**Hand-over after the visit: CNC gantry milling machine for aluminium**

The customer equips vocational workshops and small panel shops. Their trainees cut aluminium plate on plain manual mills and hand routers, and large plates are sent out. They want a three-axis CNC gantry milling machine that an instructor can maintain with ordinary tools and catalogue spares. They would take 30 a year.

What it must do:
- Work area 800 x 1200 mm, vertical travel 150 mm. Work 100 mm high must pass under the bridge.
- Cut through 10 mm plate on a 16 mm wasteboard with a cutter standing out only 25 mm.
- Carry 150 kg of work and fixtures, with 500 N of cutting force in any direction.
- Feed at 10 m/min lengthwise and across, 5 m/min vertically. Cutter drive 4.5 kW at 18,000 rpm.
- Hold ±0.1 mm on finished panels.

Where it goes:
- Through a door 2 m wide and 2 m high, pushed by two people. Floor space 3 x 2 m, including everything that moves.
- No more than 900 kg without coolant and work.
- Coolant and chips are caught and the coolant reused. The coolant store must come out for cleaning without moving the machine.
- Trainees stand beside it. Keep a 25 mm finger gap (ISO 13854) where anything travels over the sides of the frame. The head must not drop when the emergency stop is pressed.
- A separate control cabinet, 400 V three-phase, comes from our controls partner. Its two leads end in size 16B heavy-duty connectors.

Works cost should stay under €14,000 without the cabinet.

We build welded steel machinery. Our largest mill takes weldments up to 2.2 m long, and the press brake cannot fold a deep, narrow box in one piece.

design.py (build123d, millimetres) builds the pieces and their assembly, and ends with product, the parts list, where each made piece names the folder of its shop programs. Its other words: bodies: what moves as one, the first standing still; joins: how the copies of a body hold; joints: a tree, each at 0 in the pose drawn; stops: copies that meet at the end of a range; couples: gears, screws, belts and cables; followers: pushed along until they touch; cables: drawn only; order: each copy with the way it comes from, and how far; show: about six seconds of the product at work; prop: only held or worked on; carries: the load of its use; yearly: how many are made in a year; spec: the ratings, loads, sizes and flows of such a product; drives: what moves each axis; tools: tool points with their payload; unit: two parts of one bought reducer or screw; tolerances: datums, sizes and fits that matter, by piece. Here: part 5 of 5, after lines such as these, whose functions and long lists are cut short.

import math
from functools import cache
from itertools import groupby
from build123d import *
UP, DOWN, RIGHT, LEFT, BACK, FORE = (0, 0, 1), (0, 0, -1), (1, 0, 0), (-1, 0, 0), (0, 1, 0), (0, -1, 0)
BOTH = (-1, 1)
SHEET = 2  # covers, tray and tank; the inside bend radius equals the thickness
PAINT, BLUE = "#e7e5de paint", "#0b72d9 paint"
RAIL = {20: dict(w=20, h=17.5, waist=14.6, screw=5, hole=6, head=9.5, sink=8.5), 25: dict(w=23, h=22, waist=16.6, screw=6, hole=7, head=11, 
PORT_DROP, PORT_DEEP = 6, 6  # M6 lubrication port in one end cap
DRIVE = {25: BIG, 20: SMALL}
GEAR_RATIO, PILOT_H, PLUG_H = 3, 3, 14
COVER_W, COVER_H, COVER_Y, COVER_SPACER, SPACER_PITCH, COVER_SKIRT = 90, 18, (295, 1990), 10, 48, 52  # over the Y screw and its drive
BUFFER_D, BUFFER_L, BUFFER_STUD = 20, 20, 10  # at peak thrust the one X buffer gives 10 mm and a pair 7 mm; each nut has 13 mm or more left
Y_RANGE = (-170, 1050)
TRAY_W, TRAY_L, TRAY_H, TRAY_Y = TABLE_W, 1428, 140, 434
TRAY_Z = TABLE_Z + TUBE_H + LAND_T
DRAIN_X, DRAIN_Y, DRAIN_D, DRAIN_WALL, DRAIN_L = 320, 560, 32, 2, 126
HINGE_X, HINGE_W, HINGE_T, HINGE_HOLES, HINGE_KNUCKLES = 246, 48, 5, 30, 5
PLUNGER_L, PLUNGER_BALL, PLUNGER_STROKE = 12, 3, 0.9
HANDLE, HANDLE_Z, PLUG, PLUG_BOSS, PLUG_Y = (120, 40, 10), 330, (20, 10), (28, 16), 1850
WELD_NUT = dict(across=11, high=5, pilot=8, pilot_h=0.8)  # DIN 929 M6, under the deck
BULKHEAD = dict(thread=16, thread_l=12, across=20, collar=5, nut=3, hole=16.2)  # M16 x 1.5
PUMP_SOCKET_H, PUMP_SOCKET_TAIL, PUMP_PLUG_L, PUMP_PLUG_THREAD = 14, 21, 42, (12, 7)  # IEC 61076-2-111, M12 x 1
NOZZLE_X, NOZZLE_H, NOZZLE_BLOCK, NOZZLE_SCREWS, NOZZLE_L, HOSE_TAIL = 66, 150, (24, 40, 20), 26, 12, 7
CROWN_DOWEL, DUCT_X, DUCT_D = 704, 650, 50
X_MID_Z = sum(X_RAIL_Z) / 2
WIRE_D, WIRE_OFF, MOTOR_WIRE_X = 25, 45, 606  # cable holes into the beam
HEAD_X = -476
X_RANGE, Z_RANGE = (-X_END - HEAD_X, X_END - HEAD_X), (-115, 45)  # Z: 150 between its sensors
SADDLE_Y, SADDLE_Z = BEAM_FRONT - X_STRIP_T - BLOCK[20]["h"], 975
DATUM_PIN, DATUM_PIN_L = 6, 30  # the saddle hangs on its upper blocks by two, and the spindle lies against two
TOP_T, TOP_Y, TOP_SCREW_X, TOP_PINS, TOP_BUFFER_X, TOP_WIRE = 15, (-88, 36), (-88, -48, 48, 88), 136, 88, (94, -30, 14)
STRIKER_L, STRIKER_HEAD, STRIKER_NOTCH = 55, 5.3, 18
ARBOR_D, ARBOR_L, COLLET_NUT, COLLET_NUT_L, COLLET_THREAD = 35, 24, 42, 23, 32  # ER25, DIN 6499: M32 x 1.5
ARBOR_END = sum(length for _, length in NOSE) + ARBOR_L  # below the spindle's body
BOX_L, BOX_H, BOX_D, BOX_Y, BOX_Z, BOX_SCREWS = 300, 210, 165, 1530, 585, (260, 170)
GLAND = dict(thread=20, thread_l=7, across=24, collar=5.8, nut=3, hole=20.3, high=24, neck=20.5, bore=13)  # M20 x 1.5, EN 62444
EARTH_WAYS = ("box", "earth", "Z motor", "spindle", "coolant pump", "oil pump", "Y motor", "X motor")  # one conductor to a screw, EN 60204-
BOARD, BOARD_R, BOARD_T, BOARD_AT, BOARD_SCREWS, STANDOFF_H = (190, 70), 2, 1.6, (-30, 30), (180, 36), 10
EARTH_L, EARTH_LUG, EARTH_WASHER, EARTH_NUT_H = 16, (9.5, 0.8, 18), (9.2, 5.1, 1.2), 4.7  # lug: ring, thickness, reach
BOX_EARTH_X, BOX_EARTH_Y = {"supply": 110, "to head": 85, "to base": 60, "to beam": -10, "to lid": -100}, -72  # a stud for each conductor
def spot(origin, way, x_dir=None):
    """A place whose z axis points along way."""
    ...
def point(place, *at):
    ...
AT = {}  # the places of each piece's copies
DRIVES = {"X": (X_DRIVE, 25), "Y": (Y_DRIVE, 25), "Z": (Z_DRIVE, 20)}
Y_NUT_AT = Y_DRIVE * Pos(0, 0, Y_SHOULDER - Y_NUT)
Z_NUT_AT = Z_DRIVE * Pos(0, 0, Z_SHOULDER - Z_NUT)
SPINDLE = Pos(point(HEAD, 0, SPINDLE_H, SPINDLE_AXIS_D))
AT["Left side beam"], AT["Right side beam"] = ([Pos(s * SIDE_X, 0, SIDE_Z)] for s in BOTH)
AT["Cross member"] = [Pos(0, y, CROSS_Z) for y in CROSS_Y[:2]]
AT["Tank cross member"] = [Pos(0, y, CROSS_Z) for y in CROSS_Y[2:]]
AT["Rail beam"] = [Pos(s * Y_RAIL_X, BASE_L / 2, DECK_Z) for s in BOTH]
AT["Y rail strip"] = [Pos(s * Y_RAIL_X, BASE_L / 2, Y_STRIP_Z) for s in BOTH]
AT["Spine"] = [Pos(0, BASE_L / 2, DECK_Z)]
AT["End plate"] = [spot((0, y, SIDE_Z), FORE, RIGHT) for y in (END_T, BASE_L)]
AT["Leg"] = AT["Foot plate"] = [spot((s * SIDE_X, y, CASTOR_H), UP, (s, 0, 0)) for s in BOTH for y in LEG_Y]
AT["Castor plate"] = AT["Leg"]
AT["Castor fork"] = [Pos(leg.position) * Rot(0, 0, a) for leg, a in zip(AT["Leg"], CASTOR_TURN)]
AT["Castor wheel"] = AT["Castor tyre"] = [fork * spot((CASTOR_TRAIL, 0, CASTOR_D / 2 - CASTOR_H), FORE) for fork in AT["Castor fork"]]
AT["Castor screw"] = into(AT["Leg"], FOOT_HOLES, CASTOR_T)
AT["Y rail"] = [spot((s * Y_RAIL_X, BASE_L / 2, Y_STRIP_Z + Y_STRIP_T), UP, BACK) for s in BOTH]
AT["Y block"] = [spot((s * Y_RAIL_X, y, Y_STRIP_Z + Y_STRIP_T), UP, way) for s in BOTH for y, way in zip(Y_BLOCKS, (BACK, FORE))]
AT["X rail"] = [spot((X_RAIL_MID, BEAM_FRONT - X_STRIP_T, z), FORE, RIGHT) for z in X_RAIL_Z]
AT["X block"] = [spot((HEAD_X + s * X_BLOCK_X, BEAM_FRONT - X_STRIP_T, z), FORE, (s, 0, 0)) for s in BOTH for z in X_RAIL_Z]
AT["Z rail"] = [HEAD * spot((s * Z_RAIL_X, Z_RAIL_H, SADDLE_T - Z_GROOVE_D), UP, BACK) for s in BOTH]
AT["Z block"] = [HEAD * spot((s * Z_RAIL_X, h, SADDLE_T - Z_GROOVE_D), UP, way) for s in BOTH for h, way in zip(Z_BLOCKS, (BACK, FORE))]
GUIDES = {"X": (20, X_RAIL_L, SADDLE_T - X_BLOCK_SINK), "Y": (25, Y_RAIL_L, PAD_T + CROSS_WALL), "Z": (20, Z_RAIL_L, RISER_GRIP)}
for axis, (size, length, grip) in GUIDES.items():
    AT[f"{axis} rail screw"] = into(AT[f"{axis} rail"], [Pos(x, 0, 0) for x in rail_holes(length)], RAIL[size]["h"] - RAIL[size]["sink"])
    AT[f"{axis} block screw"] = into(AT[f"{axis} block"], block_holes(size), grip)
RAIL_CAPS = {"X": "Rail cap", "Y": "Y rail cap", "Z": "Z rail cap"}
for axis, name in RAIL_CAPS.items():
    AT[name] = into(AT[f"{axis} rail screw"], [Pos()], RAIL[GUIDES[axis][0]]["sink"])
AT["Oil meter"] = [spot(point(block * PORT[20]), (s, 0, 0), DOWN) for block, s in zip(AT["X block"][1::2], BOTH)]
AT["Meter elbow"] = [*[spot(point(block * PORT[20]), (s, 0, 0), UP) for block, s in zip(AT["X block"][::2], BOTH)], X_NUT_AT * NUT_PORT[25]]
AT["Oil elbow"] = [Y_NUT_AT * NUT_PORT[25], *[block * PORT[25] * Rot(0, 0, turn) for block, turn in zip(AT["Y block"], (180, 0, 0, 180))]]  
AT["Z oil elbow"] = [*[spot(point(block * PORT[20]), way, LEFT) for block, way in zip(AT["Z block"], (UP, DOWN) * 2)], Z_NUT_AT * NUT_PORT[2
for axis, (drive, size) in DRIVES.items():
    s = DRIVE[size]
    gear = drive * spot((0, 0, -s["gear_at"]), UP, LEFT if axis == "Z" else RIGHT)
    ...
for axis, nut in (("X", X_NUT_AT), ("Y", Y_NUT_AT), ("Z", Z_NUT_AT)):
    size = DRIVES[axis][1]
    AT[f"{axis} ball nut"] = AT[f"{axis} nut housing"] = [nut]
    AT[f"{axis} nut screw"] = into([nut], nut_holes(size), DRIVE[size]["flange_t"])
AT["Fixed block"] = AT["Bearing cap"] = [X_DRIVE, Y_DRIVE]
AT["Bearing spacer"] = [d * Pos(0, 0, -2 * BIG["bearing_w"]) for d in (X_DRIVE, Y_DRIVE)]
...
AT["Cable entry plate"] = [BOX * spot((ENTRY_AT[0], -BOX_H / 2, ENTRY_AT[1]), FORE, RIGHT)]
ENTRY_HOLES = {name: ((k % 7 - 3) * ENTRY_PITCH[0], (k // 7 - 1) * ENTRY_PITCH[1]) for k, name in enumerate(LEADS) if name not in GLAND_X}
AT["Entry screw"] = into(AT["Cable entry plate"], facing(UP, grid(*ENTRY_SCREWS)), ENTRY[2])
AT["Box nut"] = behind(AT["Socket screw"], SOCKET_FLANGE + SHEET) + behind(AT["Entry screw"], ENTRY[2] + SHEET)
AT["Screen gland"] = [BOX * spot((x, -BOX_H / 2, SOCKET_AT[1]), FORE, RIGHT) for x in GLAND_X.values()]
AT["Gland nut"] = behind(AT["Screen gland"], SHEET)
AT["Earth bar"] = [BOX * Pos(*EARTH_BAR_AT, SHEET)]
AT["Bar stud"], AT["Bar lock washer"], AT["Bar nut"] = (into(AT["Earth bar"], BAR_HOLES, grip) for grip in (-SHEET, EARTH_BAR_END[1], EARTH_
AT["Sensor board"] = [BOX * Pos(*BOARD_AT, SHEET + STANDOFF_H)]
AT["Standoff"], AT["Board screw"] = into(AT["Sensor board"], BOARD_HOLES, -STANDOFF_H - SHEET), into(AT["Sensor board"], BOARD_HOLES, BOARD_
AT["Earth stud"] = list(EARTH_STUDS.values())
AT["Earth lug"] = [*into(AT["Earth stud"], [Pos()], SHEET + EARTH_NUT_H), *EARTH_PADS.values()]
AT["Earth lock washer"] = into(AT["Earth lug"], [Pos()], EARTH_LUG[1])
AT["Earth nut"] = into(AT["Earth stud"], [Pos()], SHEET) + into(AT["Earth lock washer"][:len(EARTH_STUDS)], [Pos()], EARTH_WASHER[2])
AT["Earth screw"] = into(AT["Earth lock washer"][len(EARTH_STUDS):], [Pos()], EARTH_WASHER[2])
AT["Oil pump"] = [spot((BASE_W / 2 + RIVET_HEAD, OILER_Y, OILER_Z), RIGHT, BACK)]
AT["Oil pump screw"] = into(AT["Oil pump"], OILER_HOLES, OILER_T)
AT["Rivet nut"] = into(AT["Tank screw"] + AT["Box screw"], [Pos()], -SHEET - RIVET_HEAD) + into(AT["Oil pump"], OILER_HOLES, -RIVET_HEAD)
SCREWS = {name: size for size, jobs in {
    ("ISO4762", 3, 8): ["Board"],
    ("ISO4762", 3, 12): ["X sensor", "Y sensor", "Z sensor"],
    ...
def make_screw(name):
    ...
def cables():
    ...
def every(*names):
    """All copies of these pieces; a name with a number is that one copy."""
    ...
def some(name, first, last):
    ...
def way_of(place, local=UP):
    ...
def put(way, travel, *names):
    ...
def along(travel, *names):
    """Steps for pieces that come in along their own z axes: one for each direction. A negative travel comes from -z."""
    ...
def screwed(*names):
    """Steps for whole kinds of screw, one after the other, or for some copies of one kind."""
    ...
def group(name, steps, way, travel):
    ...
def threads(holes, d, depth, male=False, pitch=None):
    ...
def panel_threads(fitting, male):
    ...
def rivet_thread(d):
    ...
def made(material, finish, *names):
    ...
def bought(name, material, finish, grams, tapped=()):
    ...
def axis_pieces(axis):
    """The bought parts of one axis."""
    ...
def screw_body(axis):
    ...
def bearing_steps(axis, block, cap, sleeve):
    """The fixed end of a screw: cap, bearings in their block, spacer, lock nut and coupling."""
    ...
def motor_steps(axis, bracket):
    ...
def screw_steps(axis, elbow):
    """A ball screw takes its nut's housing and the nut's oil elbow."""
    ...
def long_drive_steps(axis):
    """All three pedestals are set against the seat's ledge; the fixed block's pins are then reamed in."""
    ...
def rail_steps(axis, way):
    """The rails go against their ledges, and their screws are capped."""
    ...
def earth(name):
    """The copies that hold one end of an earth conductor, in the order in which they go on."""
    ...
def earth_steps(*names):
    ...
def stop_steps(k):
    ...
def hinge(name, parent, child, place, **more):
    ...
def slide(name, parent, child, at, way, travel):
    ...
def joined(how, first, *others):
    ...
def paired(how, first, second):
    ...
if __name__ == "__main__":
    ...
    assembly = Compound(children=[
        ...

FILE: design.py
        *[at * make_screw("Y servo screw") for at in AT["Y servo screw"]],  # Y servo screw
        *[at * make_screw("Z servo screw") for at in AT["Z servo screw"]],  # Z servo screw
        *[at * make_screw("X cap screw") for at in AT["X cap screw"]],  # X cap screw
        *[at * make_screw("Y cap screw") for at in AT["Y cap screw"]],  # Y cap screw
        *[at * make_screw("Z cap screw") for at in AT["Z cap screw"]],  # Z cap screw
        *[at * make_screw("X nut screw") for at in AT["X nut screw"]],  # X nut screw
        *[at * make_screw("Y nut screw") for at in AT["Y nut screw"]],  # Y nut screw
        *[at * make_screw("Z nut screw") for at in AT["Z nut screw"]],  # Z nut screw
        *[at * make_screw("X seat screw") for at in AT["X seat screw"]],  # X seat screw
        *[at * make_screw("Y seat screw") for at in AT["Y seat screw"]],  # Y seat screw
        *[at * make_screw("Z fixed block screw") for at in AT["Z fixed block screw"]],  # Z fixed block screw
        *[at * make_screw("X housing screw") for at in AT["X housing screw"]],  # X housing screw
        *[at * make_screw("Y housing screw") for at in AT["Y housing screw"]],  # Y housing screw
        *[at * make_screw("Z housing screw") for at in AT["Z housing screw"]],  # Z housing screw
        *[at * make_screw("X sensor screw") for at in AT["X sensor screw"]],  # X sensor screw
        *[at * make_screw("Y sensor screw") for at in AT["Y sensor screw"]],  # Y sensor screw
        *[at * make_screw("Z sensor screw") for at in AT["Z sensor screw"]],  # Z sensor screw
        *[at * make_screw("Stop screw") for at in AT["Stop screw"]],  # Stop screw
        *[at * make_screw("Tray screw, thread lock") for at in AT["Tray screw, thread lock"]],  # Tray screw, thread lock
        *[at * make_screw("Gutter screw") for at in AT["Gutter screw"]],  # Gutter screw
        *[at * make_screw("Tank screw") for at in AT["Tank screw"]],  # Tank screw
        *[at * make_screw("Pump screw") for at in AT["Pump screw"]],  # Pump screw
        *[at * make_screw("Column screw") for at in AT["Column screw"]],  # Column screw
        *[at * make_screw("Beam screw") for at in AT["Beam screw"]],  # Beam screw
        *[at * make_screw("Column cover screw") for at in AT["Column cover screw"]],  # Column cover screw
        *[at * make_screw("Foot cover screw") for at in AT["Foot cover screw"]],  # Foot cover screw
        *[at * make_screw("End cover screw") for at in AT["End cover screw"]],  # End cover screw
        *[at * make_screw("Hood front screw") for at in AT["Hood front screw"]],  # Hood front screw
        *[at * make_screw("Hood screw") for at in AT["Hood screw"]],  # Hood screw
        *[at * make_screw("Trough screw") for at in AT["Trough screw"]],  # Trough screw
        *[at * make_screw("Chain screw") for at in AT["Chain screw"]],  # Chain screw
        *[at * make_screw("Arm screw") for at in AT["Arm screw"]],  # Arm screw
        *[at * make_screw("Top plate screw") for at in AT["Top plate screw"]],  # Top plate screw
        *[at * make_screw("Z stop screw") for at in AT["Z stop screw"]],  # Z stop screw
        *[at * make_screw("Z plate screw") for at in AT["Z plate screw"]],  # Z plate screw
        *[at * make_screw("Flag screw") for at in AT["Flag screw"]],  # Flag screw
        *[at * make_screw("Spindle screw") for at in AT["Spindle screw"]],  # Spindle screw
        *[at * make_screw("Nozzle screw") for at in AT["Nozzle screw"]],  # Nozzle screw
        *[at * make_screw("Ear screw") for at in AT["Ear screw"]],  # Ear screw
        *[at * make_screw("Carrier screw, thread lock") for at in AT["Carrier screw, thread lock"]],  # Carrier screw, thread lock
        *[at * make_screw("Manifold screw") for at in AT["Manifold screw"]],  # Manifold screw
        *[at * make_screw("Shroud screw") for at in AT["Shroud screw"]],  # Shroud screw
        *[at * make_screw("Earth screw") for at in AT["Earth screw"]],  # Earth screw
        *[at * make_screw("Box screw") for at in AT["Box screw"]],  # Box screw
        *[at * make_screw("Lid screw") for at in AT["Lid screw"]],  # Lid screw
        *[at * make_screw("Socket screw") for at in AT["Socket screw"]],  # Socket screw
        *[at * make_screw("Entry screw") for at in AT["Entry screw"]],  # Entry screw
        *[at * make_screw("Board screw") for at in AT["Board screw"]],  # Board screw
        *[at * make_screw("Oil pump screw") for at in AT["Oil pump screw"]],  # Oil pump screw
        *[at * make_screw("Z manifold screw") for at in AT["Z manifold screw"]],  # Z manifold screw
        *[at * make_screw("Y cover screw") for at in AT["Y cover screw"]],  # Y cover screw
        *[at * make_screw("Y chain screw") for at in AT["Y chain screw"]],  # Y chain screw
        *[at * make_screw("Z chain screw") for at in AT["Z chain screw"]],  # Z chain screw
        *[at * make_screw("Post screw") for at in AT["Post screw"]],  # Post screw
        *[at * make_screw("Mast screw") for at in AT["Mast screw"]],  # Mast screw
        *[at * make_screw("Tank lock screw") for at in AT["Tank lock screw"]],  # Tank lock screw
    ])

CASTOR = "heavy-duty swivel castor with wheel and swivel brake, top plate 140 x 110, 150 x 44 polyurethane on cast iron, 500 kg"
SPINDLE_UNIT = "air-cooled spindle motor 4.5 kW, 380 V, 9.1 A, 2.4 N m, 18000 rpm, ER25, with fan"
STOP_BUTTON = "emergency stop button 22 mm, 36 mm head, twist release, 2 NC"
PLUNGER = "ball plunger M5 x 12, slot, stainless, 6 to 12 N, with locking patch"
FLOATING = "deep groove ball bearing 6004 2RS"
HOSE_COUPLING = "quick coupling DN 5, bulkhead M16 x 1.5, shut-off in both halves, tails for 6 mm hose, FKM seals"
HINGE = "die-cast hinge 48 x 48, chrome"
SCREW_FINISH = {**dict.fromkeys(("Shroud screw", "Hood screw", "Hood front screw", "End cover screw", "Stop screw"), "zinc steel"), **dict.fromkeys(("Tank screw", "Tank lock screw", "Pump screw"), "stainless steel")}
STUD = threads([Pos()], 6, BUFFER_STUD, True)
NIPPLE = threads([Pos()], 6, PORT_DEEP - 1, True)
BUFFER = f"polyurethane buffer {BUFFER_D} x {BUFFER_L}, 90 Shore A, bonded steel face, stud M6 x 10"

product = {
    "name": "Bridge CNC milling machine for aluminium, 800 x 1200",
    "yearly": 30,
    "pieces": {
        **made("mild steel S235", PAINT, "Left side beam", "Right side beam", "Cross member", "Tank cross member", "Rail beam", "Y rail strip", "Spine", "End plate", "Leg", "Foot plate", "Column seat", "Y chain trough", "Coupling plate",
               "Table side", "Table end", "Table rib", "Table land", "Left block pad", "Right block pad", "Nut plate", *STRUTS, "Table tab", "Column plate", "Column gusset", "Column crown",
               "Beam", "Beam foot", "X rail strip", "X drive seat", "End lug", "Saddle", "Left shroud ear", "Right shroud ear", "Chain carrier", "Chain post", "Chain mast"),
        **made("mild steel S235", BLUE, "Stop foot", "Stop post"),
        **made("mild steel S235", "blackened steel", "Fixed block", "Floating block", "Bearing cap", "Bearing spacer", "Z fixed block", "Z bearing cap", "Z bearing spacer",
               "X nut housing", "Y nut housing", "Z nut housing", "Saddle arm", "Z flag", "Z stop bar"),
        **made("mild steel S235", "ground steel", "Y fitted spacer", "Z fitted spacer"),
        **made("aluminium 6061-T6", "aluminium", "Gearbox bracket", "Top plate", "Left riser", "Right riser", "Z plate"),
        **made("steel DC01", PAINT, "Column cover left half", "Column cover right half", "Foot cover", "Left end cover", "Right end cover", "Hood", "Hood end", "Hood front", "Chain trough", "Head shroud", "Shroud lid", "Terminal box", "Box lid",
               "Y cover", "Tank hanger"),
        **made("steel DC01", BLUE, "Name plate"),
        **made("stainless steel 304", "stainless steel", "Tray", "Flap", "Catch tab", "Catch holder", "Drain pipe", "Gutter", "Gutter end", "Coolant tank", "Tank deck", "Tank weir"),
        **made("acrylic", "#0b72d9 plastic", "X label", "Z label"),
        **made("rubber NBR", "black rubber", "Z stop pad"),
        **made("foam", "black rubber", "Lid gasket"),
        **made("FR4", "green", "Sensor board"),
        **axis_pieces("X"), **axis_pieces("Y"), **axis_pieces("Z"),
        **{name: {"bought": f"{standard} M{d}x{length}", **({"finish": SCREW_FINISH[name]} if name in SCREW_FINISH else {})} for name, (standard, d, length) in SCREWS.items()},
        "Castor plate": bought(CASTOR, "steel", "zinc steel", 900),
        "Castor fork": bought(CASTOR, "steel", "#c9c6bb paint", 1250),
        "Castor wheel": bought(CASTOR, "cast iron", "#8f918a paint", 1500),
        "Castor tyre": bought(CASTOR, "polyurethane rubber", "#57534d rubber", 350),
        "Floating inner ring": bought(FLOATING, "bearing steel", "ground steel", 22),
        "Floating outer ring": bought(FLOATING, "bearing steel", "ground steel", 46),
        "Circlip": bought("shaft circlip DIN 471 20 x 1.2", "spring steel", "blackened steel", 1.3),
        **{name: bought(f"rail screw cap C{RAIL[GUIDES[axis][0]]['screw']}", "acetal", "#5f7f70 plastic", 0.2) for axis, name in RAIL_CAPS.items()},
        "Y cover spacer": bought(f"round spacer M5 x {COVER_SPACER}, plain, outside 10", "aluminium", "aluminium", 1.5),
        **{name: bought(BUFFER, "polyurethane rubber", "black rubber", 19, STUD) for name in ("Buffer", "Z buffer")},
        "Oil meter": bought("oil metering tee M6, metered port, open run, for 4 mm tube", "brass", "blackened steel", 30, NIPPLE),
        "Meter elbow": bought("oil metering elbow M6, for 4 mm tube", "brass", "nickel", 15, NIPPLE),
        **{name: bought("push-in swivel elbow M6, for 4 mm tube", "brass", "nickel", 10, NIPPLE) for name in ("Oil elbow", "Z oil elbow")},
        "Oil manifold": bought("plain oil junction, one inlet, four open outlets, 4 mm tube", "aluminium", "aluminium", 95),
        "Table manifold": bought("oil metering manifold, one inlet, five outlets on two sides, 4 mm tube", "aluminium", "aluminium", 110),
        "Z manifold": bought("oil metering manifold, end inlet, five outlets, 4 mm tube", "aluminium", "aluminium", 85),
        "Oil pump": bought("timed lubrication pump 230 V 25 W, 1 l, two outlets", "ABS", "#d9cf9a plastic", 1600),
        "Spindle motor": bought(SPINDLE_UNIT, "aluminium", "aluminium", 6200, threads(SPINDLE_HOLES, 8, 16)),
        "Spindle nose": bought(SPINDLE_UNIT, "steel", "blackened steel", 850),
        "Spindle fan cover": bought(SPINDLE_UNIT, "PA6", "black plastic", 350),
        "Spindle shaft": bought(SPINDLE_UNIT, "steel", "ground steel", 3000, threads([Pos(0, 0, -ARBOR_END)], COLLET_THREAD, COLLET_NUT_L - 8, True, 1.5)),
        "Collet": bought("spring collet ER25, 8 mm, DIN 6499", "spring steel", "ground steel", 75),
        "Collet nut": bought("collet nut ER25, M32 x 1.5", "steel", "blackened steel", 120, threads([Pos(0, 0, COLLET_NUT_L - 1)], COLLET_THREAD, COLLET_NUT_L - 5, pitch=1.5)),
        "Cutter": bought("HSS-Co end mill 8 x 75, two flutes", "tool steel", "bright steel", 28),
        "Spoil board": {**bought("melamine-faced MDF, 16 mm offcut", "MDF", "#ecebe4 plastic", 1650), "prop": True},
        "Tray seal": bought("bonded seal M6, 6.7 x 11 x 1, nitrile", "zinc steel", "zinc steel", 0.35),

        "Coolant nozzle": bought("swivel coolant nozzle on a mounting block, tail for 6 mm hose", "acetal", "#1f4f9e plastic", 40),
        "Coolant pump": bought("immersion coolant pump 400 V 90 W, 150 deep", "cast iron", "grey paint", 4300),
        "Pump socket": bought("power connector M12 S-coded, panel socket M16 x 1.5, 3 poles and leading earth, 630 V 12 A, IP67", "brass", "nickel", 35,
                              panel_threads(BULKHEAD, True) + threads([Pos(0, 0, PUMP_SOCKET_H)], PUMP_PLUG_THREAD[0], PUMP_PLUG_THREAD[1] + 1, pitch=1)),
        "Pump plug": bought("power connector M12 S-coded, cable plug, 3 poles and leading earth, 630 V 12 A, IP67", "PA6", "black plastic", 25, threads([Pos()], *PUMP_PLUG_THREAD, True, 1)),
        "Hose socket": bought(HOSE_COUPLING, "brass", "nickel", 60, panel_threads(BULKHEAD, True)),
        "Hose plug": bought(HOSE_COUPLING, "brass", "nickel", 20),
        "Bulkhead nut": bought("lock nut M16 x 1.5, 20 across flats", "brass", "nickel", 3.5, panel_threads(BULKHEAD, False)),
        "Chip basket": bought("stainless wire basket 340 x 240 x 70, 0.5 mm mesh, with hanging rim", "stainless steel", "stainless steel", 450),
        "Tank handle": bought("weld-on bow handle 120 x 40, 10 mm bar", "stainless steel 304", "stainless steel", 115),
        "Drain socket": bought("weld-on socket M20 x 1.5", "stainless steel 304", "stainless steel", 38, threads([Pos(0, 0, PLUG_BOSS[1])], PLUG[0], PLUG_BOSS[1], pitch=1.5)),
        "Drain plug": bought("taper screw plug DIN 906 M20 x 1.5, with thread sealant", "stainless steel", "stainless steel", 19, threads([Pos()], *PLUG, True, 1.5)),
        "Hinge fixed leaf": bought(HINGE, "zinc", "chrome", 40),
        "Hinge moving leaf": bought(HINGE, "zinc", "chrome", 35),
        "Plunger body": bought(PLUNGER, "stainless steel", "stainless steel", 1.4, threads([Pos()], 5, PLUNGER_L, True)),
        "Plunger ball": bought(PLUNGER, "stainless steel", "stainless steel", 0.11),
        "Stop button body": bought(STOP_BUTTON, "PA6", "yellow plastic", 14, threads([Pos(0, 0, -0.5)], 22, 12.5, True, 1.5)),
        "Stop button head": bought(STOP_BUTTON, "PA6", "red plastic", 14),
        "Stop button nut": bought(STOP_BUTTON, "PA6", "grey plastic", 4, threads([Pos(0, 0, -SHEET)], 22, 6, pitch=1.5)),
        "Stop button contacts": bought(STOP_BUTTON, "PA6", "grey plastic", 28),
        "Chain bracket": bought("end bracket with strain relief for a round drag chain, size 40", "PA6", "black plastic", 45),
        "Y chain bracket": bought("end bracket with strain relief for a round drag chain, size 20", "PA6", "black plastic", 12),
        "Z chain bracket": bought("end bracket with strain relief for a round drag chain, size 28", "PA6", "black plastic", 12),
        "Power socket": bought("heavy-duty connector 16B, bulkhead housing with two levers, keyed, 32 male contacts and earth, 500 V 16 A", "aluminium", "grey paint", 260),
        "Signal socket": bought("heavy-duty connector 16B, bulkhead housing with two levers, keyed, 40 male contacts, 10 A", "aluminium", "grey paint", 260),
        "Cable entry plate": bought(f"membrane cable entry plate with strain relief, {len(ENTRY_HOLES)} cables, IP65", "PA6", "grey plastic", 90),
        "Screen gland": bought("EMC brass cable gland M20 x 1.5, with screen spring, cable 7 to 13 mm, IP68", "brass", "nickel", 48, panel_threads(GLAND, True)),
        "Gland nut": bought("EMC lock nut M20 x 1.5, with cutting teeth", "brass", "nickel", 4, panel_threads(GLAND, False)),
        "Earth bar": bought(f"earth bar, {len(EARTH_WAYS)} screw ways to 10 mm2, 63 A", "brass", "brass", 90),
        "Standoff": {"bought": f"STANDOFF M3x{STANDOFF_H + SHEET}"},
        **{name: {"bought": f"STUD M5x{EARTH_L}"} for name in ("Earth stud", "Bar stud")},
        "Earth lug": bought("crimp ring terminal M5, bare, 1.5-2.5 mm2", "copper, tinned", "tin", 1.2),
        **{name: bought("spring lock washer M5, DIN 127 B, 5.1 x 9.2 x 1.2", "spring steel", "zinc steel", 0.4) for name in ("Earth lock washer", "Bar lock washer")},
        **{name: {"bought": "ISO4032 M5"} for name in ("Earth nut", "Bar nut")},
        **{name: {"bought": "ISO7089 M5"} for name in ("Shroud washer", "Gutter washer")},
        "Column dowel": {"bought": "ISO2338 8x24"},
        "Beam dowel": {"bought": "ISO2338 6x20"},
        "X seat dowel": {"bought": "ISO2338 6x35"},
        "Y seat dowel": {"bought": "ISO2338 6x35"},
        "Z block dowel": {"bought": "ISO2338 6x24"},
        "Arm dowel": {"bought": "ISO2338 8x30"},
        "Top dowel": {"bought": "ISO2338 6x30"},
        **{name: {"bought": f"ISO2338 {DATUM_PIN}x{DATUM_PIN_L}"} for name in ("Saddle pin", "Spindle pin")},
        "Hinge screw": {"bought": "ISO10642 M5x12", "finish": "stainless steel"},
        "Flap screw": {"bought": "ISO10642 M5x12", "finish": "stainless steel"},
        "Hinge nut": {"bought": "ISO4032 M5", "finish": "stainless steel"},
        "Flap nut": {"bought": "ISO4032 M5", "finish": "stainless steel"},
        "Striker bolt": {"bought": f"ISO4017 M8x{STRIKER_L}"},
        "Striker nut": {"bought": "ISO4032 M8"},
        "Pump nut": bought("hexagon weld nut DIN 929 M6", "stainless steel 304", "stainless steel", 3.2, threads([Pos(0, 0, WELD_NUT["high"])], 6, WELD_NUT["high"] + WELD_NUT["pilot_h"])),
        "Chain nut": {"bought": "ISO10511 M4"},
        "Y chain nut": {"bought": "ISO10511 M4"},
        "Tank lock nut": {"bought": "CLINCH M6"},
        "Box nut": {"bought": "ISO4032 M4"},
        "Rivet nut": bought("blind rivet nut M6, flat head, sheet 3-5.5, steel", "zinc steel", "zinc steel", 4.7, rivet_thread(6)),
        "Lid nut": bought("blind rivet nut M4, reduced head, sheet 0.5-3, steel", "zinc steel", "zinc steel", 1.1, rivet_thread(4)),
        **{name: bought(f"nylon cable bush, push-in, for a {d} mm hole", "PA6", "black plastic", grams) for name, d, grams in (("Duct bush", DUCT_D, 4), ("Wire bush", WIRE_D, 4), ("Top bush", TOP_WIRE[2], 1.4))},
    },
    "bodies": {
        "frame": ["Left side beam-1"],
        "table": every("Table side", "Table end", "Table rib", "Table land", "Left block pad", "Right block pad", "Nut plate", "Y block", "Y block screw", "Oil elbow", "Table manifold", *some("Manifold screw", 3, 4),
                       *STRUTS, "Y fitted spacer", "Table tab", "Y chain bracket-2", *some("Y chain screw", 3, 4), *earth("table"),
                       "Y ball nut", "Y nut housing", "Y nut screw", "Y housing screw", "Tray", "Tray seal", "Tray screw, thread lock", "Drain pipe-1", "Hinge fixed leaf", "Hinge screw", "Hinge nut", "Catch holder", "Plunger body", "Spoil board"),
        "flap": every("Flap", "Hinge moving leaf", "Flap screw", "Flap nut", "Catch tab"),
        "saddle": every("Saddle", "X block", "X block screw", "Saddle arm", "Arm screw", "X ball nut", "X nut housing", "X nut screw", "X housing screw", "Z rail", "Z rail screw",
                        "Z fixed block", "Z fixed block screw", "Z bearing outer ring", "Z bearing cap", "Z cap screw", "Top plate", "Top plate screw", "Z gearbox case", "Z gearbox screw",
                        "Z servo stator", "Z servo screw", "Z buffer", "Z stop bar", "Z stop pad", "Z stop screw", "Z sensor", "Z sensor screw", "Left shroud ear", "Right shroud ear", "Ear screw",
                        "Chain carrier", "Carrier screw, thread lock", "Chain bracket-2", *some("Chain screw", 3, 4), *some("Chain nut", 3, 4), "Oil manifold", *some("Manifold screw", 1, 2), "Oil meter", "Meter elbow",
                        "Head shroud", "Shroud lid", "Z label", "Shroud washer", "Shroud screw", "Striker bolt", "Striker nut", "Top bush", *earth("head"),
                        "Saddle pin", "Arm dowel", "Top dowel", "Z block dowel", "Z rail cap", "Z fitted spacer", "Chain post", "Post screw", "Z chain bracket-1", *some("Z chain screw", 1, 2)),
        "z slide": every("Z block", "Z block screw", "Z oil elbow", "Z manifold", "Z manifold screw", "Left riser", "Right riser", "Z plate", "Z plate screw", "Z flag", "Flag screw", "Z ball nut", "Z nut housing",
                         "Z nut screw", "Z housing screw", "Spindle motor", "Spindle nose", "Spindle fan cover", "Spindle screw", "Spindle pin", "Coolant nozzle", "Nozzle screw",
                         "Chain mast", "Mast screw", "Z chain bracket-2", *some("Z chain screw", 3, 4)),
        "spindle": every("Spindle shaft", "Collet", "Collet nut", "Cutter"),
        **{f"{a.lower()} screw": screw_body(a) for a in DRIVES},
        **{f"{a.lower()} rotor": every(f"{a} servo rotor", f"{a} gearbox input") for a in DRIVES},
        **{f"castor fork {k}": [f"Castor fork-{k}"] for k in range(1, 5)},
        **{f"castor wheel {k}": [f"Castor wheel-{k}", f"Castor tyre-{k}"] for k in range(1, 5)},
        **{f"catch ball {k}": [f"Plunger ball-{k}"] for k in (1, 2)},
        "stop button": ["Stop button head-1"],
    },
    "joins": [
        # MIG fillets and stitch welds on the base, the table, the columns and the beam; dressed flush where a cover sits; the beads are not drawn
        *[j for k, side in enumerate(("Left side beam-1", "Right side beam-1"), 1)
          for j in joined("weld", side, "Cross member", "Tank cross member", "End plate", f"Rail beam-{k}", f"Column seat-{k}", *some("Leg", 2 * k - 1, 2 * k))],
        *paired("weld", "Rail beam", "Y rail strip"), *joined("weld", "Spine-1", "Cross member", "Tank cross member"), *paired("weld", "Leg", "Foot plate"),
        *joined("weld", "Y chain trough-1", "Spine", "Tank cross member-1"), ["Tank cross member-2", "Coupling plate-1", "weld"],
        *[j for side in every("Table side") for j in joined("weld", side, "Table end", "Table rib")],
        *[[land, tube, "weld"] for land, tube in zip(every("Table land"), every("Table end-1", "Table rib", "Table end-2"))],
        *[j for name, (sides, bays) in STRUTS.items() for strut, (s, k) in zip(every(name), [(s, k) for s in sides for k in bays])
          for j in joined("weld", strut, f"Table side-{BOTH.index(s) + 1}", *every("Table end-1", "Table rib", "Table end-2")[k:k + 2])],
        *[j for k, side in enumerate(("Left", "Right"), 1)
          for j in joined("weld", f"{side} block pad-1", f"Front block strut-{k}", f"Long strut-{k}", f"{side} block strut", *some("Table rib", 3, 5))],
        *joined("weld", "Nut plate-1", *some("Table rib", 3, 4)), *joined("weld", "Table tab-1", "Table rib-3"),
        *[j for k in (1, 2) for j in joined("weld", f"Column plate-{k}", f"Column crown-{k}", *some("Column gusset", 2 * k - 1, 2 * k)) + joined("weld", f"Column crown-{k}", *some("Column gusset", 2 * k - 1, 2 * k))],
        *joined("weld", "Beam-1", "Beam foot", "X rail strip", "X drive seat", "End lug"), *paired("weld", "Stop foot", "Stop post"),
        # TIG seams on the sheet work
        *joined("weld", "Tray-1", "Drain pipe-1", "Catch holder"), *joined("weld", "Flap-1", "Catch tab"), *joined("weld", "Gutter-1", "Gutter end", "Drain pipe-2"),
        *joined("weld", "Coolant tank-1", "Tank deck", "Tank weir", "Tank handle", "Drain socket"), *joined("weld", "Tank deck-1", "Pump nut"),
        ["Hood-1", "Hood end-1", "weld"], ["Hood front-1", "Hood end-2", "weld"], ["Head shroud-1", "Shroud lid-1", "weld"], *paired("weld", "Column cover left half", "Column cover right half"),
        ["Spoil board-1", "Tray-1", "rests"], ["Chip basket-1", "Coolant tank-1", "rests"],
        *joined("glue", "Beam-1", "Name plate", "X label"), ["Head shroud-1", "Z label-1", "glue"], ["Z stop bar-1", "Z stop pad-1", "glue"], ["Box lid-1", "Lid gasket-1", "glue"],
        *[[f"Column seat-{(k + 1) // 2}", f"Column dowel-{k}", "press"] for k in range(1, 5)], *paired("press", "Column crown", "Beam dowel"),
        *joined("press", "Fixed block-1", "X seat dowel"), *joined("press", "Fixed block-2", "Y seat dowel"), *joined("press", "Saddle-1", "Saddle pin", "Arm dowel", "Top dowel", "Z block dowel"), *joined("press", "Z plate-1", "Spindle pin"),
        *joined("press", "Terminal box-1", "Standoff", "Bar stud", *every("Earth stud")[:-1]), ["Box lid-1", every("Earth stud")[-1], "press"], *paired("press", "Tank hanger", "Tank lock nut"),
        *joined("press", "Beam-1", "Duct bush"), *joined("press", "X drive seat-1", "Wire bush"), ["Top plate-1", "Top bush-1", "press"],
        *[[f"Tank cross member-{2 - k % 2}", f"Rivet nut-{k}", "crimp"] for k in range(1, 5)], *joined("crimp", "Right side beam-1", *some("Rivet nut", 5, 10)), *joined("crimp", "Terminal box-1", "Lid nut"),
        *[[f"{axis} rail-{1 + 2 * k // len(AT[name])}", cap, "press"] for axis, name in RAIL_CAPS.items() for k, cap in enumerate(every(name))],
        *[j for a in DRIVES for j in (*joined("press", f"{a} ball screw-1", f"{a} bearing inner ring"), *joined("clamp", f"{a} coupling-1", f"{a} ball screw", f"{a} gearbox output"),
                                      [f"{a} gearbox input-1", f"{a} servo rotor-1", "clamp"])],
        ["X ball screw-1", "Floating inner ring-1", "press"], ["Y ball screw-1", "Floating inner ring-2", "press"],
        ["X ball screw-1", "Circlip-1", "snap"], ["Y ball screw-1", "Circlip-2", "snap"], ["Collet-1", "Cutter-1", "clamp"],
    ],
    "joints": [
        slide("y", "frame", "table", point(Y_NUT_AT), BACK, Y_RANGE),
        slide("x", "frame", "saddle", (HEAD_X, SADDLE_Y, X_MID_Z), RIGHT, X_RANGE),
        slide("z", "saddle", "z slide", point(Z_NUT_AT), UP, Z_RANGE),
        hinge("spindle", "z slide", "spindle", SPINDLE * spot((0, 0, 0), DOWN)),
        *[hinge(f"{a.lower()} {part}", "saddle" if a == "Z" else "frame", f"{a.lower()} {part}", AT[f"{a} {piece}"][0]) for a in DRIVES for part, piece in (("screw", "ball screw"), ("rotor", "servo rotor"))],
        hinge("flap", "table", "flap", AT["Flap"][0] * spot((0, 0, HINGE_T), RIGHT), range=[0, 180], holds_by=["Plunger ball-1", "Catch tab-1"]),  # the right catch holds it likewise
        *[slide(f"catch ball {k}", "table", f"catch ball {k}", point(at), way_of(at, DOWN), (0, PLUNGER_STROKE)) for k, at in enumerate(AT["Plunger body"], 1)],
        slide("stop button", "frame", "stop button", point(AT["Stop button head"][0]), RIGHT, (0, 5)),
        *[hinge(f"castor swivel {k}", "frame", f"castor fork {k}", at) for k, at in enumerate(AT["Castor fork"], 1)],
        *[hinge(f"castor wheel {k}", f"castor fork {k}", f"castor wheel {k}", at) for k, at in enumerate(AT["Castor wheel"], 1)],
    ],
    "stops": [
        # the right block pad and the right riser meet their own buffers at the same time
        {"joint": "y", "at": Y_RANGE[0], "between": ["Left block pad-1", "Buffer-3"]}, {"joint": "y", "at": Y_RANGE[1], "between": ["Left block pad-1", "Buffer-4"]},
        {"joint": "x", "at": X_RANGE[0], "between": ["Striker bolt-1", "Buffer-1"]}, {"joint": "x", "at": X_RANGE[1], "between": ["Striker bolt-2", "Buffer-2"]},
        {"joint": "z", "at": Z_RANGE[0], "between": ["Z nut housing-1", "Z stop pad-1"]}, {"joint": "z", "at": Z_RANGE[1], "between": ["Left riser-1", "Z buffer-1"]},
        {"joint": "flap", "at": 0, "between": ["Catch tab-1", "Tray-1"]}, {"joint": "flap", "at": 180, "between": ["Hinge moving leaf-1", "Hinge fixed leaf-1"]},
    ],
    "couples": [c for a, (_, size) in DRIVES.items() for c in (
        {"follows": f"{a.lower()} screw", "drive": a.lower(), "ratio": 360 / DRIVE[size]["lead"], "between": [f"{a} ball screw-1", f"{a} ball nut-1"], "unit": True},
        {"follows": f"{a.lower()} rotor", "drive": f"{a.lower()} screw", "ratio": GEAR_RATIO, "between": [f"{a} gearbox input-1", f"{a} gearbox output-1"], "unit": True})],
    "followers": [{"joint": f"catch ball {k}", "between": [f"Plunger ball-{k}", f"Catch tab-{k}"], "toward": -1} for k in (1, 2)],
    # thrust = motor torque x 3 x 0.95 x 2 pi x 0.9 / lead; the drives limit the peak to twice that
    "drives": [
        {"joint": "x", "by": ["X servo stator-1", "X servo rotor-1"], "rated": 3800, "peak": 7600, "speed": 166},
        {"joint": "y", "by": ["Y servo stator-1", "Y servo rotor-1"], "rated": 3800, "peak": 7600, "speed": 166},
        {"joint": "z", "by": ["Z servo stator-1", "Z servo rotor-1"], "rated": 4000, "peak": 8000, "speed": 83, "brake": True},
        {"joint": "spindle", "by": ["Spindle motor-1", "Spindle shaft-1"], "rated": 2.4, "peak": 3.6, "speed": 108000},
    ],
    "tools": [{"on": "Cutter-1", "at": point(AT["Cutter"][0]), "payload_kg": 0.5}, {"on": "Tray-1", "at": (0, TRAY_Y, TRAY_Z + SHEET), "payload_kg": 150}],
    "carries": [{"on": ["Tray-1"], "newtons": 1500}],

    # The control cabinet (400 V three-phase, 10 kVA) stands apart; its two leads plug into the terminal box.
    # It holds the isolator, a breaker for each drive, the pump's overload relay, and a main contactor that stays off after a power cut.
    # Power socket, 16 A a contact:
    #   inverter 5.5 kW, 380 V, 9.1 A, behind the spindle contactor -> spindle, 4 x 1.5 mm2 screened, through the head's chain and the Z slide's
    #   X and Y servo drives, 230 V, 4.8 A (9.6 A peak) -> X motor, Y motor, 4 x 1 mm2 screened
    #   Z servo drive, 230 V, 2.8 A (5.6 A peak) -> Z motor, 4 x 1 mm2 screened, through the chain
    #   pump contactor, 400 V, 0.3 A -> socket and plug behind the tank -> coolant pump; timer supply, 230 V, 0.1 A -> oil pump
    #   earth -> the earth bar, with a way each for the box and the green-yellow cores of the six mains loads;
    #   from a stud each, 2.5 mm2 -> the lid, the base, the beam and, through the chain, the top plate; from the base, through the table's chain -> the table and its tray
    #   the four screens end in their glands, and the sockets' housings take them on to the cabinet
    # Signal socket:
    #   5 V, 0.2 A and serial data from each servo drive -> X, Y and Z encoder
    #   24 V, 1 A supply -> sensor board (fused) -> six limit sensors, whose outputs return to the controller's inputs
    #   brake relay, 24 V, 0.3 A -> sensor board (diode across the coil) -> Z brake, through the chain
    #   safety relay, two channels -> sensor board -> stop button; it drops the main contactor, the spindle, the pump and the brake, and is reset by hand
    # Then the coolant hose from the pump through its quick coupling to the nozzle; plug and coupling are parted before the tank is drawn.
    # Then the oil lines from the timed pump: each of the 15 blocks and nuts has one meter, and every meter stands on the pump's pressure line.
    # Hose clips, and the ties that hold the runs along the frame, are not drawn
    # Last, the round drag chains of the head, the table and the Z slide: the links of each are drawn as one tube
    "cables": cables(),
    "order": [
        # base
        put(UP, 100, "Cross member", "Tank cross member"), put(LEFT, 100, "Left side beam"), put(RIGHT, 100, "Right side beam"), put(UP, 200, "Rail beam"), put(UP, 100, "Y rail strip"), put(UP, 150, "Spine"),
        put(UP, 150, "Y chain trough"), put(DOWN, 100, "Coupling plate"), put(FORE, 50, "End plate-1"), put(BACK, 50, "End plate-2"), put(DOWN, 50, "Leg"), put(DOWN, 50, "Foot plate"), *along(50, "Column seat"), *along(25, "Rivet nut"),
        *[put(DOWN, 50, *[f"Castor {n}-{k}" for n in ("plate", "fork", "wheel", "tyre")]) for k in range(1, 5)], *screwed("Castor screw"),
        # Y axis and coolant return
        *rail_steps("Y", UP), put(FORE, 900, "Y block"), *along(15, *some("Oil elbow", 2, 5)), put(UP, 30, "Y sensor"), *screwed("Y sensor screw"), *earth_steps("base", "to table"),
        put(UP, 50, "Y chain bracket-1"), *screwed(*some("Y chain screw", 1, 2)), *along(15, "Y chain nut"),
        *long_drive_steps("Y"), put(UP, 20, "Y cover spacer"), put(UP, 100, "Y cover"), *screwed("Y cover screw"),
        *[step for k in range(3, 7) for step in stop_steps(k)],
        *along(40, "Pump socket"), put(BACK, 40, "Hose socket", "Hose plug"), *along(35, "Bulkhead nut"),
        *[step for k in (1, 2) for step in group(f"hanger {k}", [put(UP, 100, f"Tank hanger-{k}"), *along(10, f"Tank lock nut-{k}")], DOWN, 200)], *screwed("Tank screw"),
        *group("tank", [put(UP, 100, "Coolant tank"), put(UP, 200, "Tank weir"), put(BACK, 20, "Tank handle"), *along(20, "Drain socket"), *along(20, "Drain plug"),
                        *group("deck", [put(UP, 100, "Tank deck"), *along(10, "Pump nut")], UP, 30), put(UP, 200, "Coolant pump"), *screwed("Pump screw"), put(UP, 90, "Chip basket")], BACK, 700),
        *screwed("Tank lock screw"), *along(20, "Pump plug"),
        *group("gutter", [put(UP, 100, "Gutter"), *along(30, "Gutter end"), put(DOWN, 30, "Drain pipe-2")], UP, 260), *along(10, "Gutter washer"), *screwed("Gutter screw"),
        # table and tray: with the table on its blocks and the nut beside the fixed bearings, the spacer is ground to the gap over the yoke
        *group("table frame", [put(UP, 100, "Table rib"), put(UP, 100, *STRUTS), put(LEFT, 100, "Table side-1"), put(RIGHT, 100, "Table side-2"), put(FORE, 100, "Table end-1"), put(BACK, 100, "Table end-2"),
                               put(UP, 30, "Table land"), put(DOWN, 30, "Left block pad", "Right block pad", "Nut plate", "Table tab"),
                               put(DOWN, 30, "Table manifold", "Y chain bracket-2"), *screwed(*some("Manifold screw", 3, 4)), *screwed(*some("Y chain screw", 3, 4)), *earth_steps("table")], UP, 100),
        *along(110, "Y block screw"), {"put": ["Y fitted spacer-1"], "path": [[150, 0, 0], [0, 0, 150]]}, *screwed("Y housing screw"),
        *group("tray", [put(UP, 100, "Tray"), put(DOWN, 30, "Drain pipe-1"), put(FORE, 30, "Catch holder")], UP, 150), put(UP, 10, "Tray seal"), *screwed("Tray screw, thread lock"),
        *group("flap", [put(UP, 100, "Flap"), put(FORE, 30, "Catch tab"), *[put(FORE, 30, f"Hinge fixed leaf-{k}", f"Hinge moving leaf-{k}") for k in (1, 2)],
                        put(FORE, 30, "Flap screw"), put(BACK, 20, "Flap nut")], FORE, 50), put(FORE, 30, "Hinge screw"), put(BACK, 20, "Hinge nut"),
        *[put(way, 25, f"Plunger body-{k}", f"Plunger ball-{k}") for k, way in ((1, LEFT), (2, RIGHT))],
        # columns and beam: the bridge is squared on its screws, then the pin holes are reamed through both pieces
        *[step for k, way in ((1, LEFT), (2, RIGHT)) for step in group(f"column {k}", [put(UP, 100, f"Column plate-{k}"), put(way, 50, *some("Column gusset", 2 * k - 1, 2 * k)),
                                                                                    put(UP, 30, f"Column crown-{k}")], way, 60)],
        *screwed("Column screw"),
        *group("beam", [put(UP, 100, "Beam"), put(DOWN, 30, "Beam foot"), put(FORE, 30, "X rail strip"), put(UP, 30, "X drive seat"), *along(30, "End lug"),
                        *along(30, "Wire bush-1", "Wire bush-2", "Duct bush-2"),
                        *[{"put": [bush], "path": [[0, 0, lift], [160, 0, 0]]} for bush, lift in (("Wire bush-3", -60), ("Duct bush-1", 45))]], UP, 50),
        *screwed("Beam screw"), *along(40, "Column dowel"), put(DOWN, 30, "Beam dowel"),
        # X axis: the blocks run on one by one
        *rail_steps("X", FORE), *[put(LEFT, 400, block) for block in reversed(every("X block"))], *along(15, "Oil meter", *some("Meter elbow", 1, 2)), put(UP, 30, "X sensor"), *screwed("X sensor screw"),
        *long_drive_steps("X"), *group("hood front", [put(UP, 100, "Hood front"), put(RIGHT, 20, "Hood end-2")], RIGHT, 1450), *screwed("Hood front screw"),
        put(FORE, 40, "Name plate", "X label"), *stop_steps(1), *stop_steps(2),
        # the bare saddle is hung on the blocks; its arm is let down on the nut's housing, tightened, and pinned through both
        *group("saddle", [put(UP, 100, "Saddle"), *along(-35, "Saddle pin"), put(BACK, 40, "Saddle arm"), put(FORE, 30, "Z stop bar"), put(FORE, 40, "Z stop pad"), *screwed("Arm screw", "Z stop screw"),
                          *along(15, "Striker nut"), *along(55, "Striker bolt")], FORE, 200),
        *screwed("X block screw", "X housing screw"), *along(40, "Arm dowel"),
        # Z axis: with the slide at the top, the spacer is ground to the gap under the fixed block; that block and the top plate are set to the screw, then pinned through both;
        # the spindle's plate goes on last
        *rail_steps("Z", FORE), put(FORE, 30, "Z sensor"), *screwed("Z sensor screw"), put(UP, 300, "Z block"), *along(15, *some("Z oil elbow", 1, 4)),
        *group("right riser", [put(UP, 100, "Right riser"), put(BACK, 30, "Z flag"), *screwed("Flag screw")], FORE, 40),
        *group("left riser", [put(UP, 100, "Left riser"), put(LEFT, 30, "Z manifold"), *screwed("Z manifold screw")], FORE, 40), *screwed("Z block screw"),
        *group("Z screw unit", [*screw_steps("Z", "Z oil elbow-5"), *bearing_steps("Z", "Z fixed block", "Z bearing cap", "Z bearing spacer")], FORE, 100),
        *screwed("Z housing screw"), put(UP, 130, "Z fitted spacer"), *screwed("Z fixed block screw"), *along(35, "Z block dowel"),
        *motor_steps("Z", "Top plate"), *screwed("Top plate screw"), *along(35, "Top dowel"), *along(15, "Z buffer"),
        put(UP, 30, "Left shroud ear", "Right shroud ear", "Oil manifold", "Top bush"), *screwed("Ear screw"), *screwed(*some("Manifold screw", 1, 2)), *earth_steps("head"),
        *group("chain post", [put(UP, 100, "Chain post"), put(BACK, 30, "Z chain bracket-1"), *screwed(*some("Z chain screw", 1, 2))], UP, 220), *screwed("Post screw"),
        *group("spindle plate", [put(UP, 100, "Z plate"), *along(35, "Spindle pin"), put(FORE, 40, "Spindle motor", "Spindle nose", "Spindle fan cover", "Spindle shaft"), *screwed("Spindle screw"),
                                 put(DOWN, 40, "Collet"), put(DOWN, 30, "Collet nut"), put(FORE, 160, "Coolant nozzle"), *screwed("Nozzle screw"),
                                 put(FORE, 160, "Chain mast"), *screwed("Mast screw"), put(FORE, 30, "Z chain bracket-2"), *screwed(*some("Z chain screw", 3, 4))], FORE, 80), *screwed("Z plate screw"), put(DOWN, 30, "Cutter"),
        # drag chain, hood, electrics and covers
        *earth_steps("beam"), put(BACK, 40, "Chain trough"), *screwed("Trough screw"), put(UP, 80, "Chain bracket-1"), *screwed(*some("Chain screw", 1, 2)), *along(15, *some("Chain nut", 1, 2)),
        *group("carrier", [put(UP, 100, "Chain carrier"), put(DOWN, 30, "Chain bracket-2"), *screwed(*some("Chain screw", 3, 4)), *along(15, *some("Chain nut", 3, 4))], UP, 200), *screwed("Carrier screw, thread lock"),
        *group("hood", [put(UP, 100, "Hood"), put(LEFT, 20, "Hood end-1")], LEFT, 1450), *screwed("Hood screw"),
        *group("terminal box", [put(UP, 100, "Terminal box"), put(LEFT, 20, "Standoff", "Bar stud", *every("Earth stud")[:-1]), *along(15, "Lid nut"), put(RIGHT, BOX_D, "Sensor board"), *screwed("Board screw"), *earth_steps(*BOX_EARTH_X),
                                put(RIGHT, BOX_D, "Earth bar"), *along(24, "Bar lock washer"), *along(24, "Bar nut"), *along(20, "Screen gland"), *along(12, "Gland nut"),
                                *along(30, "Power socket", "Signal socket", "Cable entry plate"), *screwed("Socket screw", "Entry screw"), *along(12, "Box nut")], RIGHT, 50), *screwed("Box screw"),
        *group("lid", [put(UP, 100, "Box lid"), put(RIGHT, 20, every("Earth stud")[-1]), *earth_steps("lid"), put(LEFT, 30, "Lid gasket")], RIGHT, 40), *screwed("Lid screw"), put(RIGHT, 40, "Oil pump"), *screwed("Oil pump screw"),
        *group("stop cover", [put(UP, 100, "Left end cover"), put(LEFT, 30, "Stop button body", "Stop button head"), put(RIGHT, 20, "Stop button nut"), put(RIGHT, 20, "Stop button contacts")], LEFT, 70),
        put(RIGHT, 20, "Right end cover"), *screwed("End cover screw"),
        *[step for k, way, side in ((1, LEFT, FORE), (2, RIGHT, BACK)) for step in (
            put(way, 300, f"Foot cover-{k}"), *group(f"column cover {k}", [put(UP, 100, f"Column cover left half-{k}"), put(side, 30, f"Column cover right half-{k}")], way, 300))],
        *screwed("Foot cover screw", "Column cover screw"),
        *group("shroud", [put(UP, 100, "Head shroud"), put(UP, 20, "Shroud lid"), put(FORE, 20, "Z label")], FORE, 320), *along(10, "Shroud washer"), *screwed("Shroud screw"),
        {"put": ["Spoil board-1"], "path": [[0, 0, 20], [0, -500, 0], [0, 0, 200]]},
    ],
    "show": [
        {"move": {"z": 35, "spindle": 720}, "seconds": 0.6},
        {"move": {"x": 180, "y": 250, "spindle": 2160}, "seconds": 1.4},
        {"move": {"z": -100, "spindle": 3600}, "seconds": 1},
        {"move": {"x": 780, "spindle": 5760}, "seconds": 1.6, "steady": True},
        {"move": {"y": 900, "spindle": 7920}, "seconds": 1.6, "steady": True},
        {"move": {"z": 35, "spindle": 8640}, "seconds": 0.8},
        {"move": {"x": 0, "y": 0}, "seconds": 1.6},
        {"move": {"z": 0}, "seconds": 0.4},
    ],
    # pin holes: drilled and reamed through both pieces once these are screwed together and aligned
    "tolerances": {"together": [["Column seat", "Column plate"], ["Column crown", "Beam foot"], ["Fixed block", "Spine"], ["Fixed block", "X drive seat"],
                                ["Saddle", "Saddle arm"], ["Saddle", "Z fixed block"], ["Saddle", "Top plate"]]},
    "spec": {
        "grams": 630000,
        "volts": 400, "watts": 6500,
        "work": [{"drive": "x", "by": "motor", "out": "x", "travel": 800, "newtons": 500, "rated": 3800}, {"drive": "y", "by": "motor", "out": "y", "travel": 1200, "newtons": 500, "rated": 3800},
                 {"drive": "z", "by": "motor", "out": "z", "travel": 150, "newtons": 500, "rated": 4000}],
        "flows": [{"of": "water", "bar": 0.3, "in": point(AT["Coolant nozzle"][0], 0, NOZZLE_BLOCK[1] / 2 + 10, NOZZLE_BLOCK[2] / 2), "out": point(AT["Coolant nozzle"][0] * NOZZLE_TIP, 0, 0, NOZZLE_L - 2), "bore": 2},
                  {"of": "water", "bar": 0, "in": point(AT["Drain pipe"][0], 0, 0, 1), "out": point(AT["Drain pipe"][0], 0, 0, 2 - DRAIN_L), "bore": 25}],
        "loads": [{"on": "Cutter-1", "newtons": 500, "way": list(RIGHT), "at": point(AT["Cutter"][0])}],
    },
}
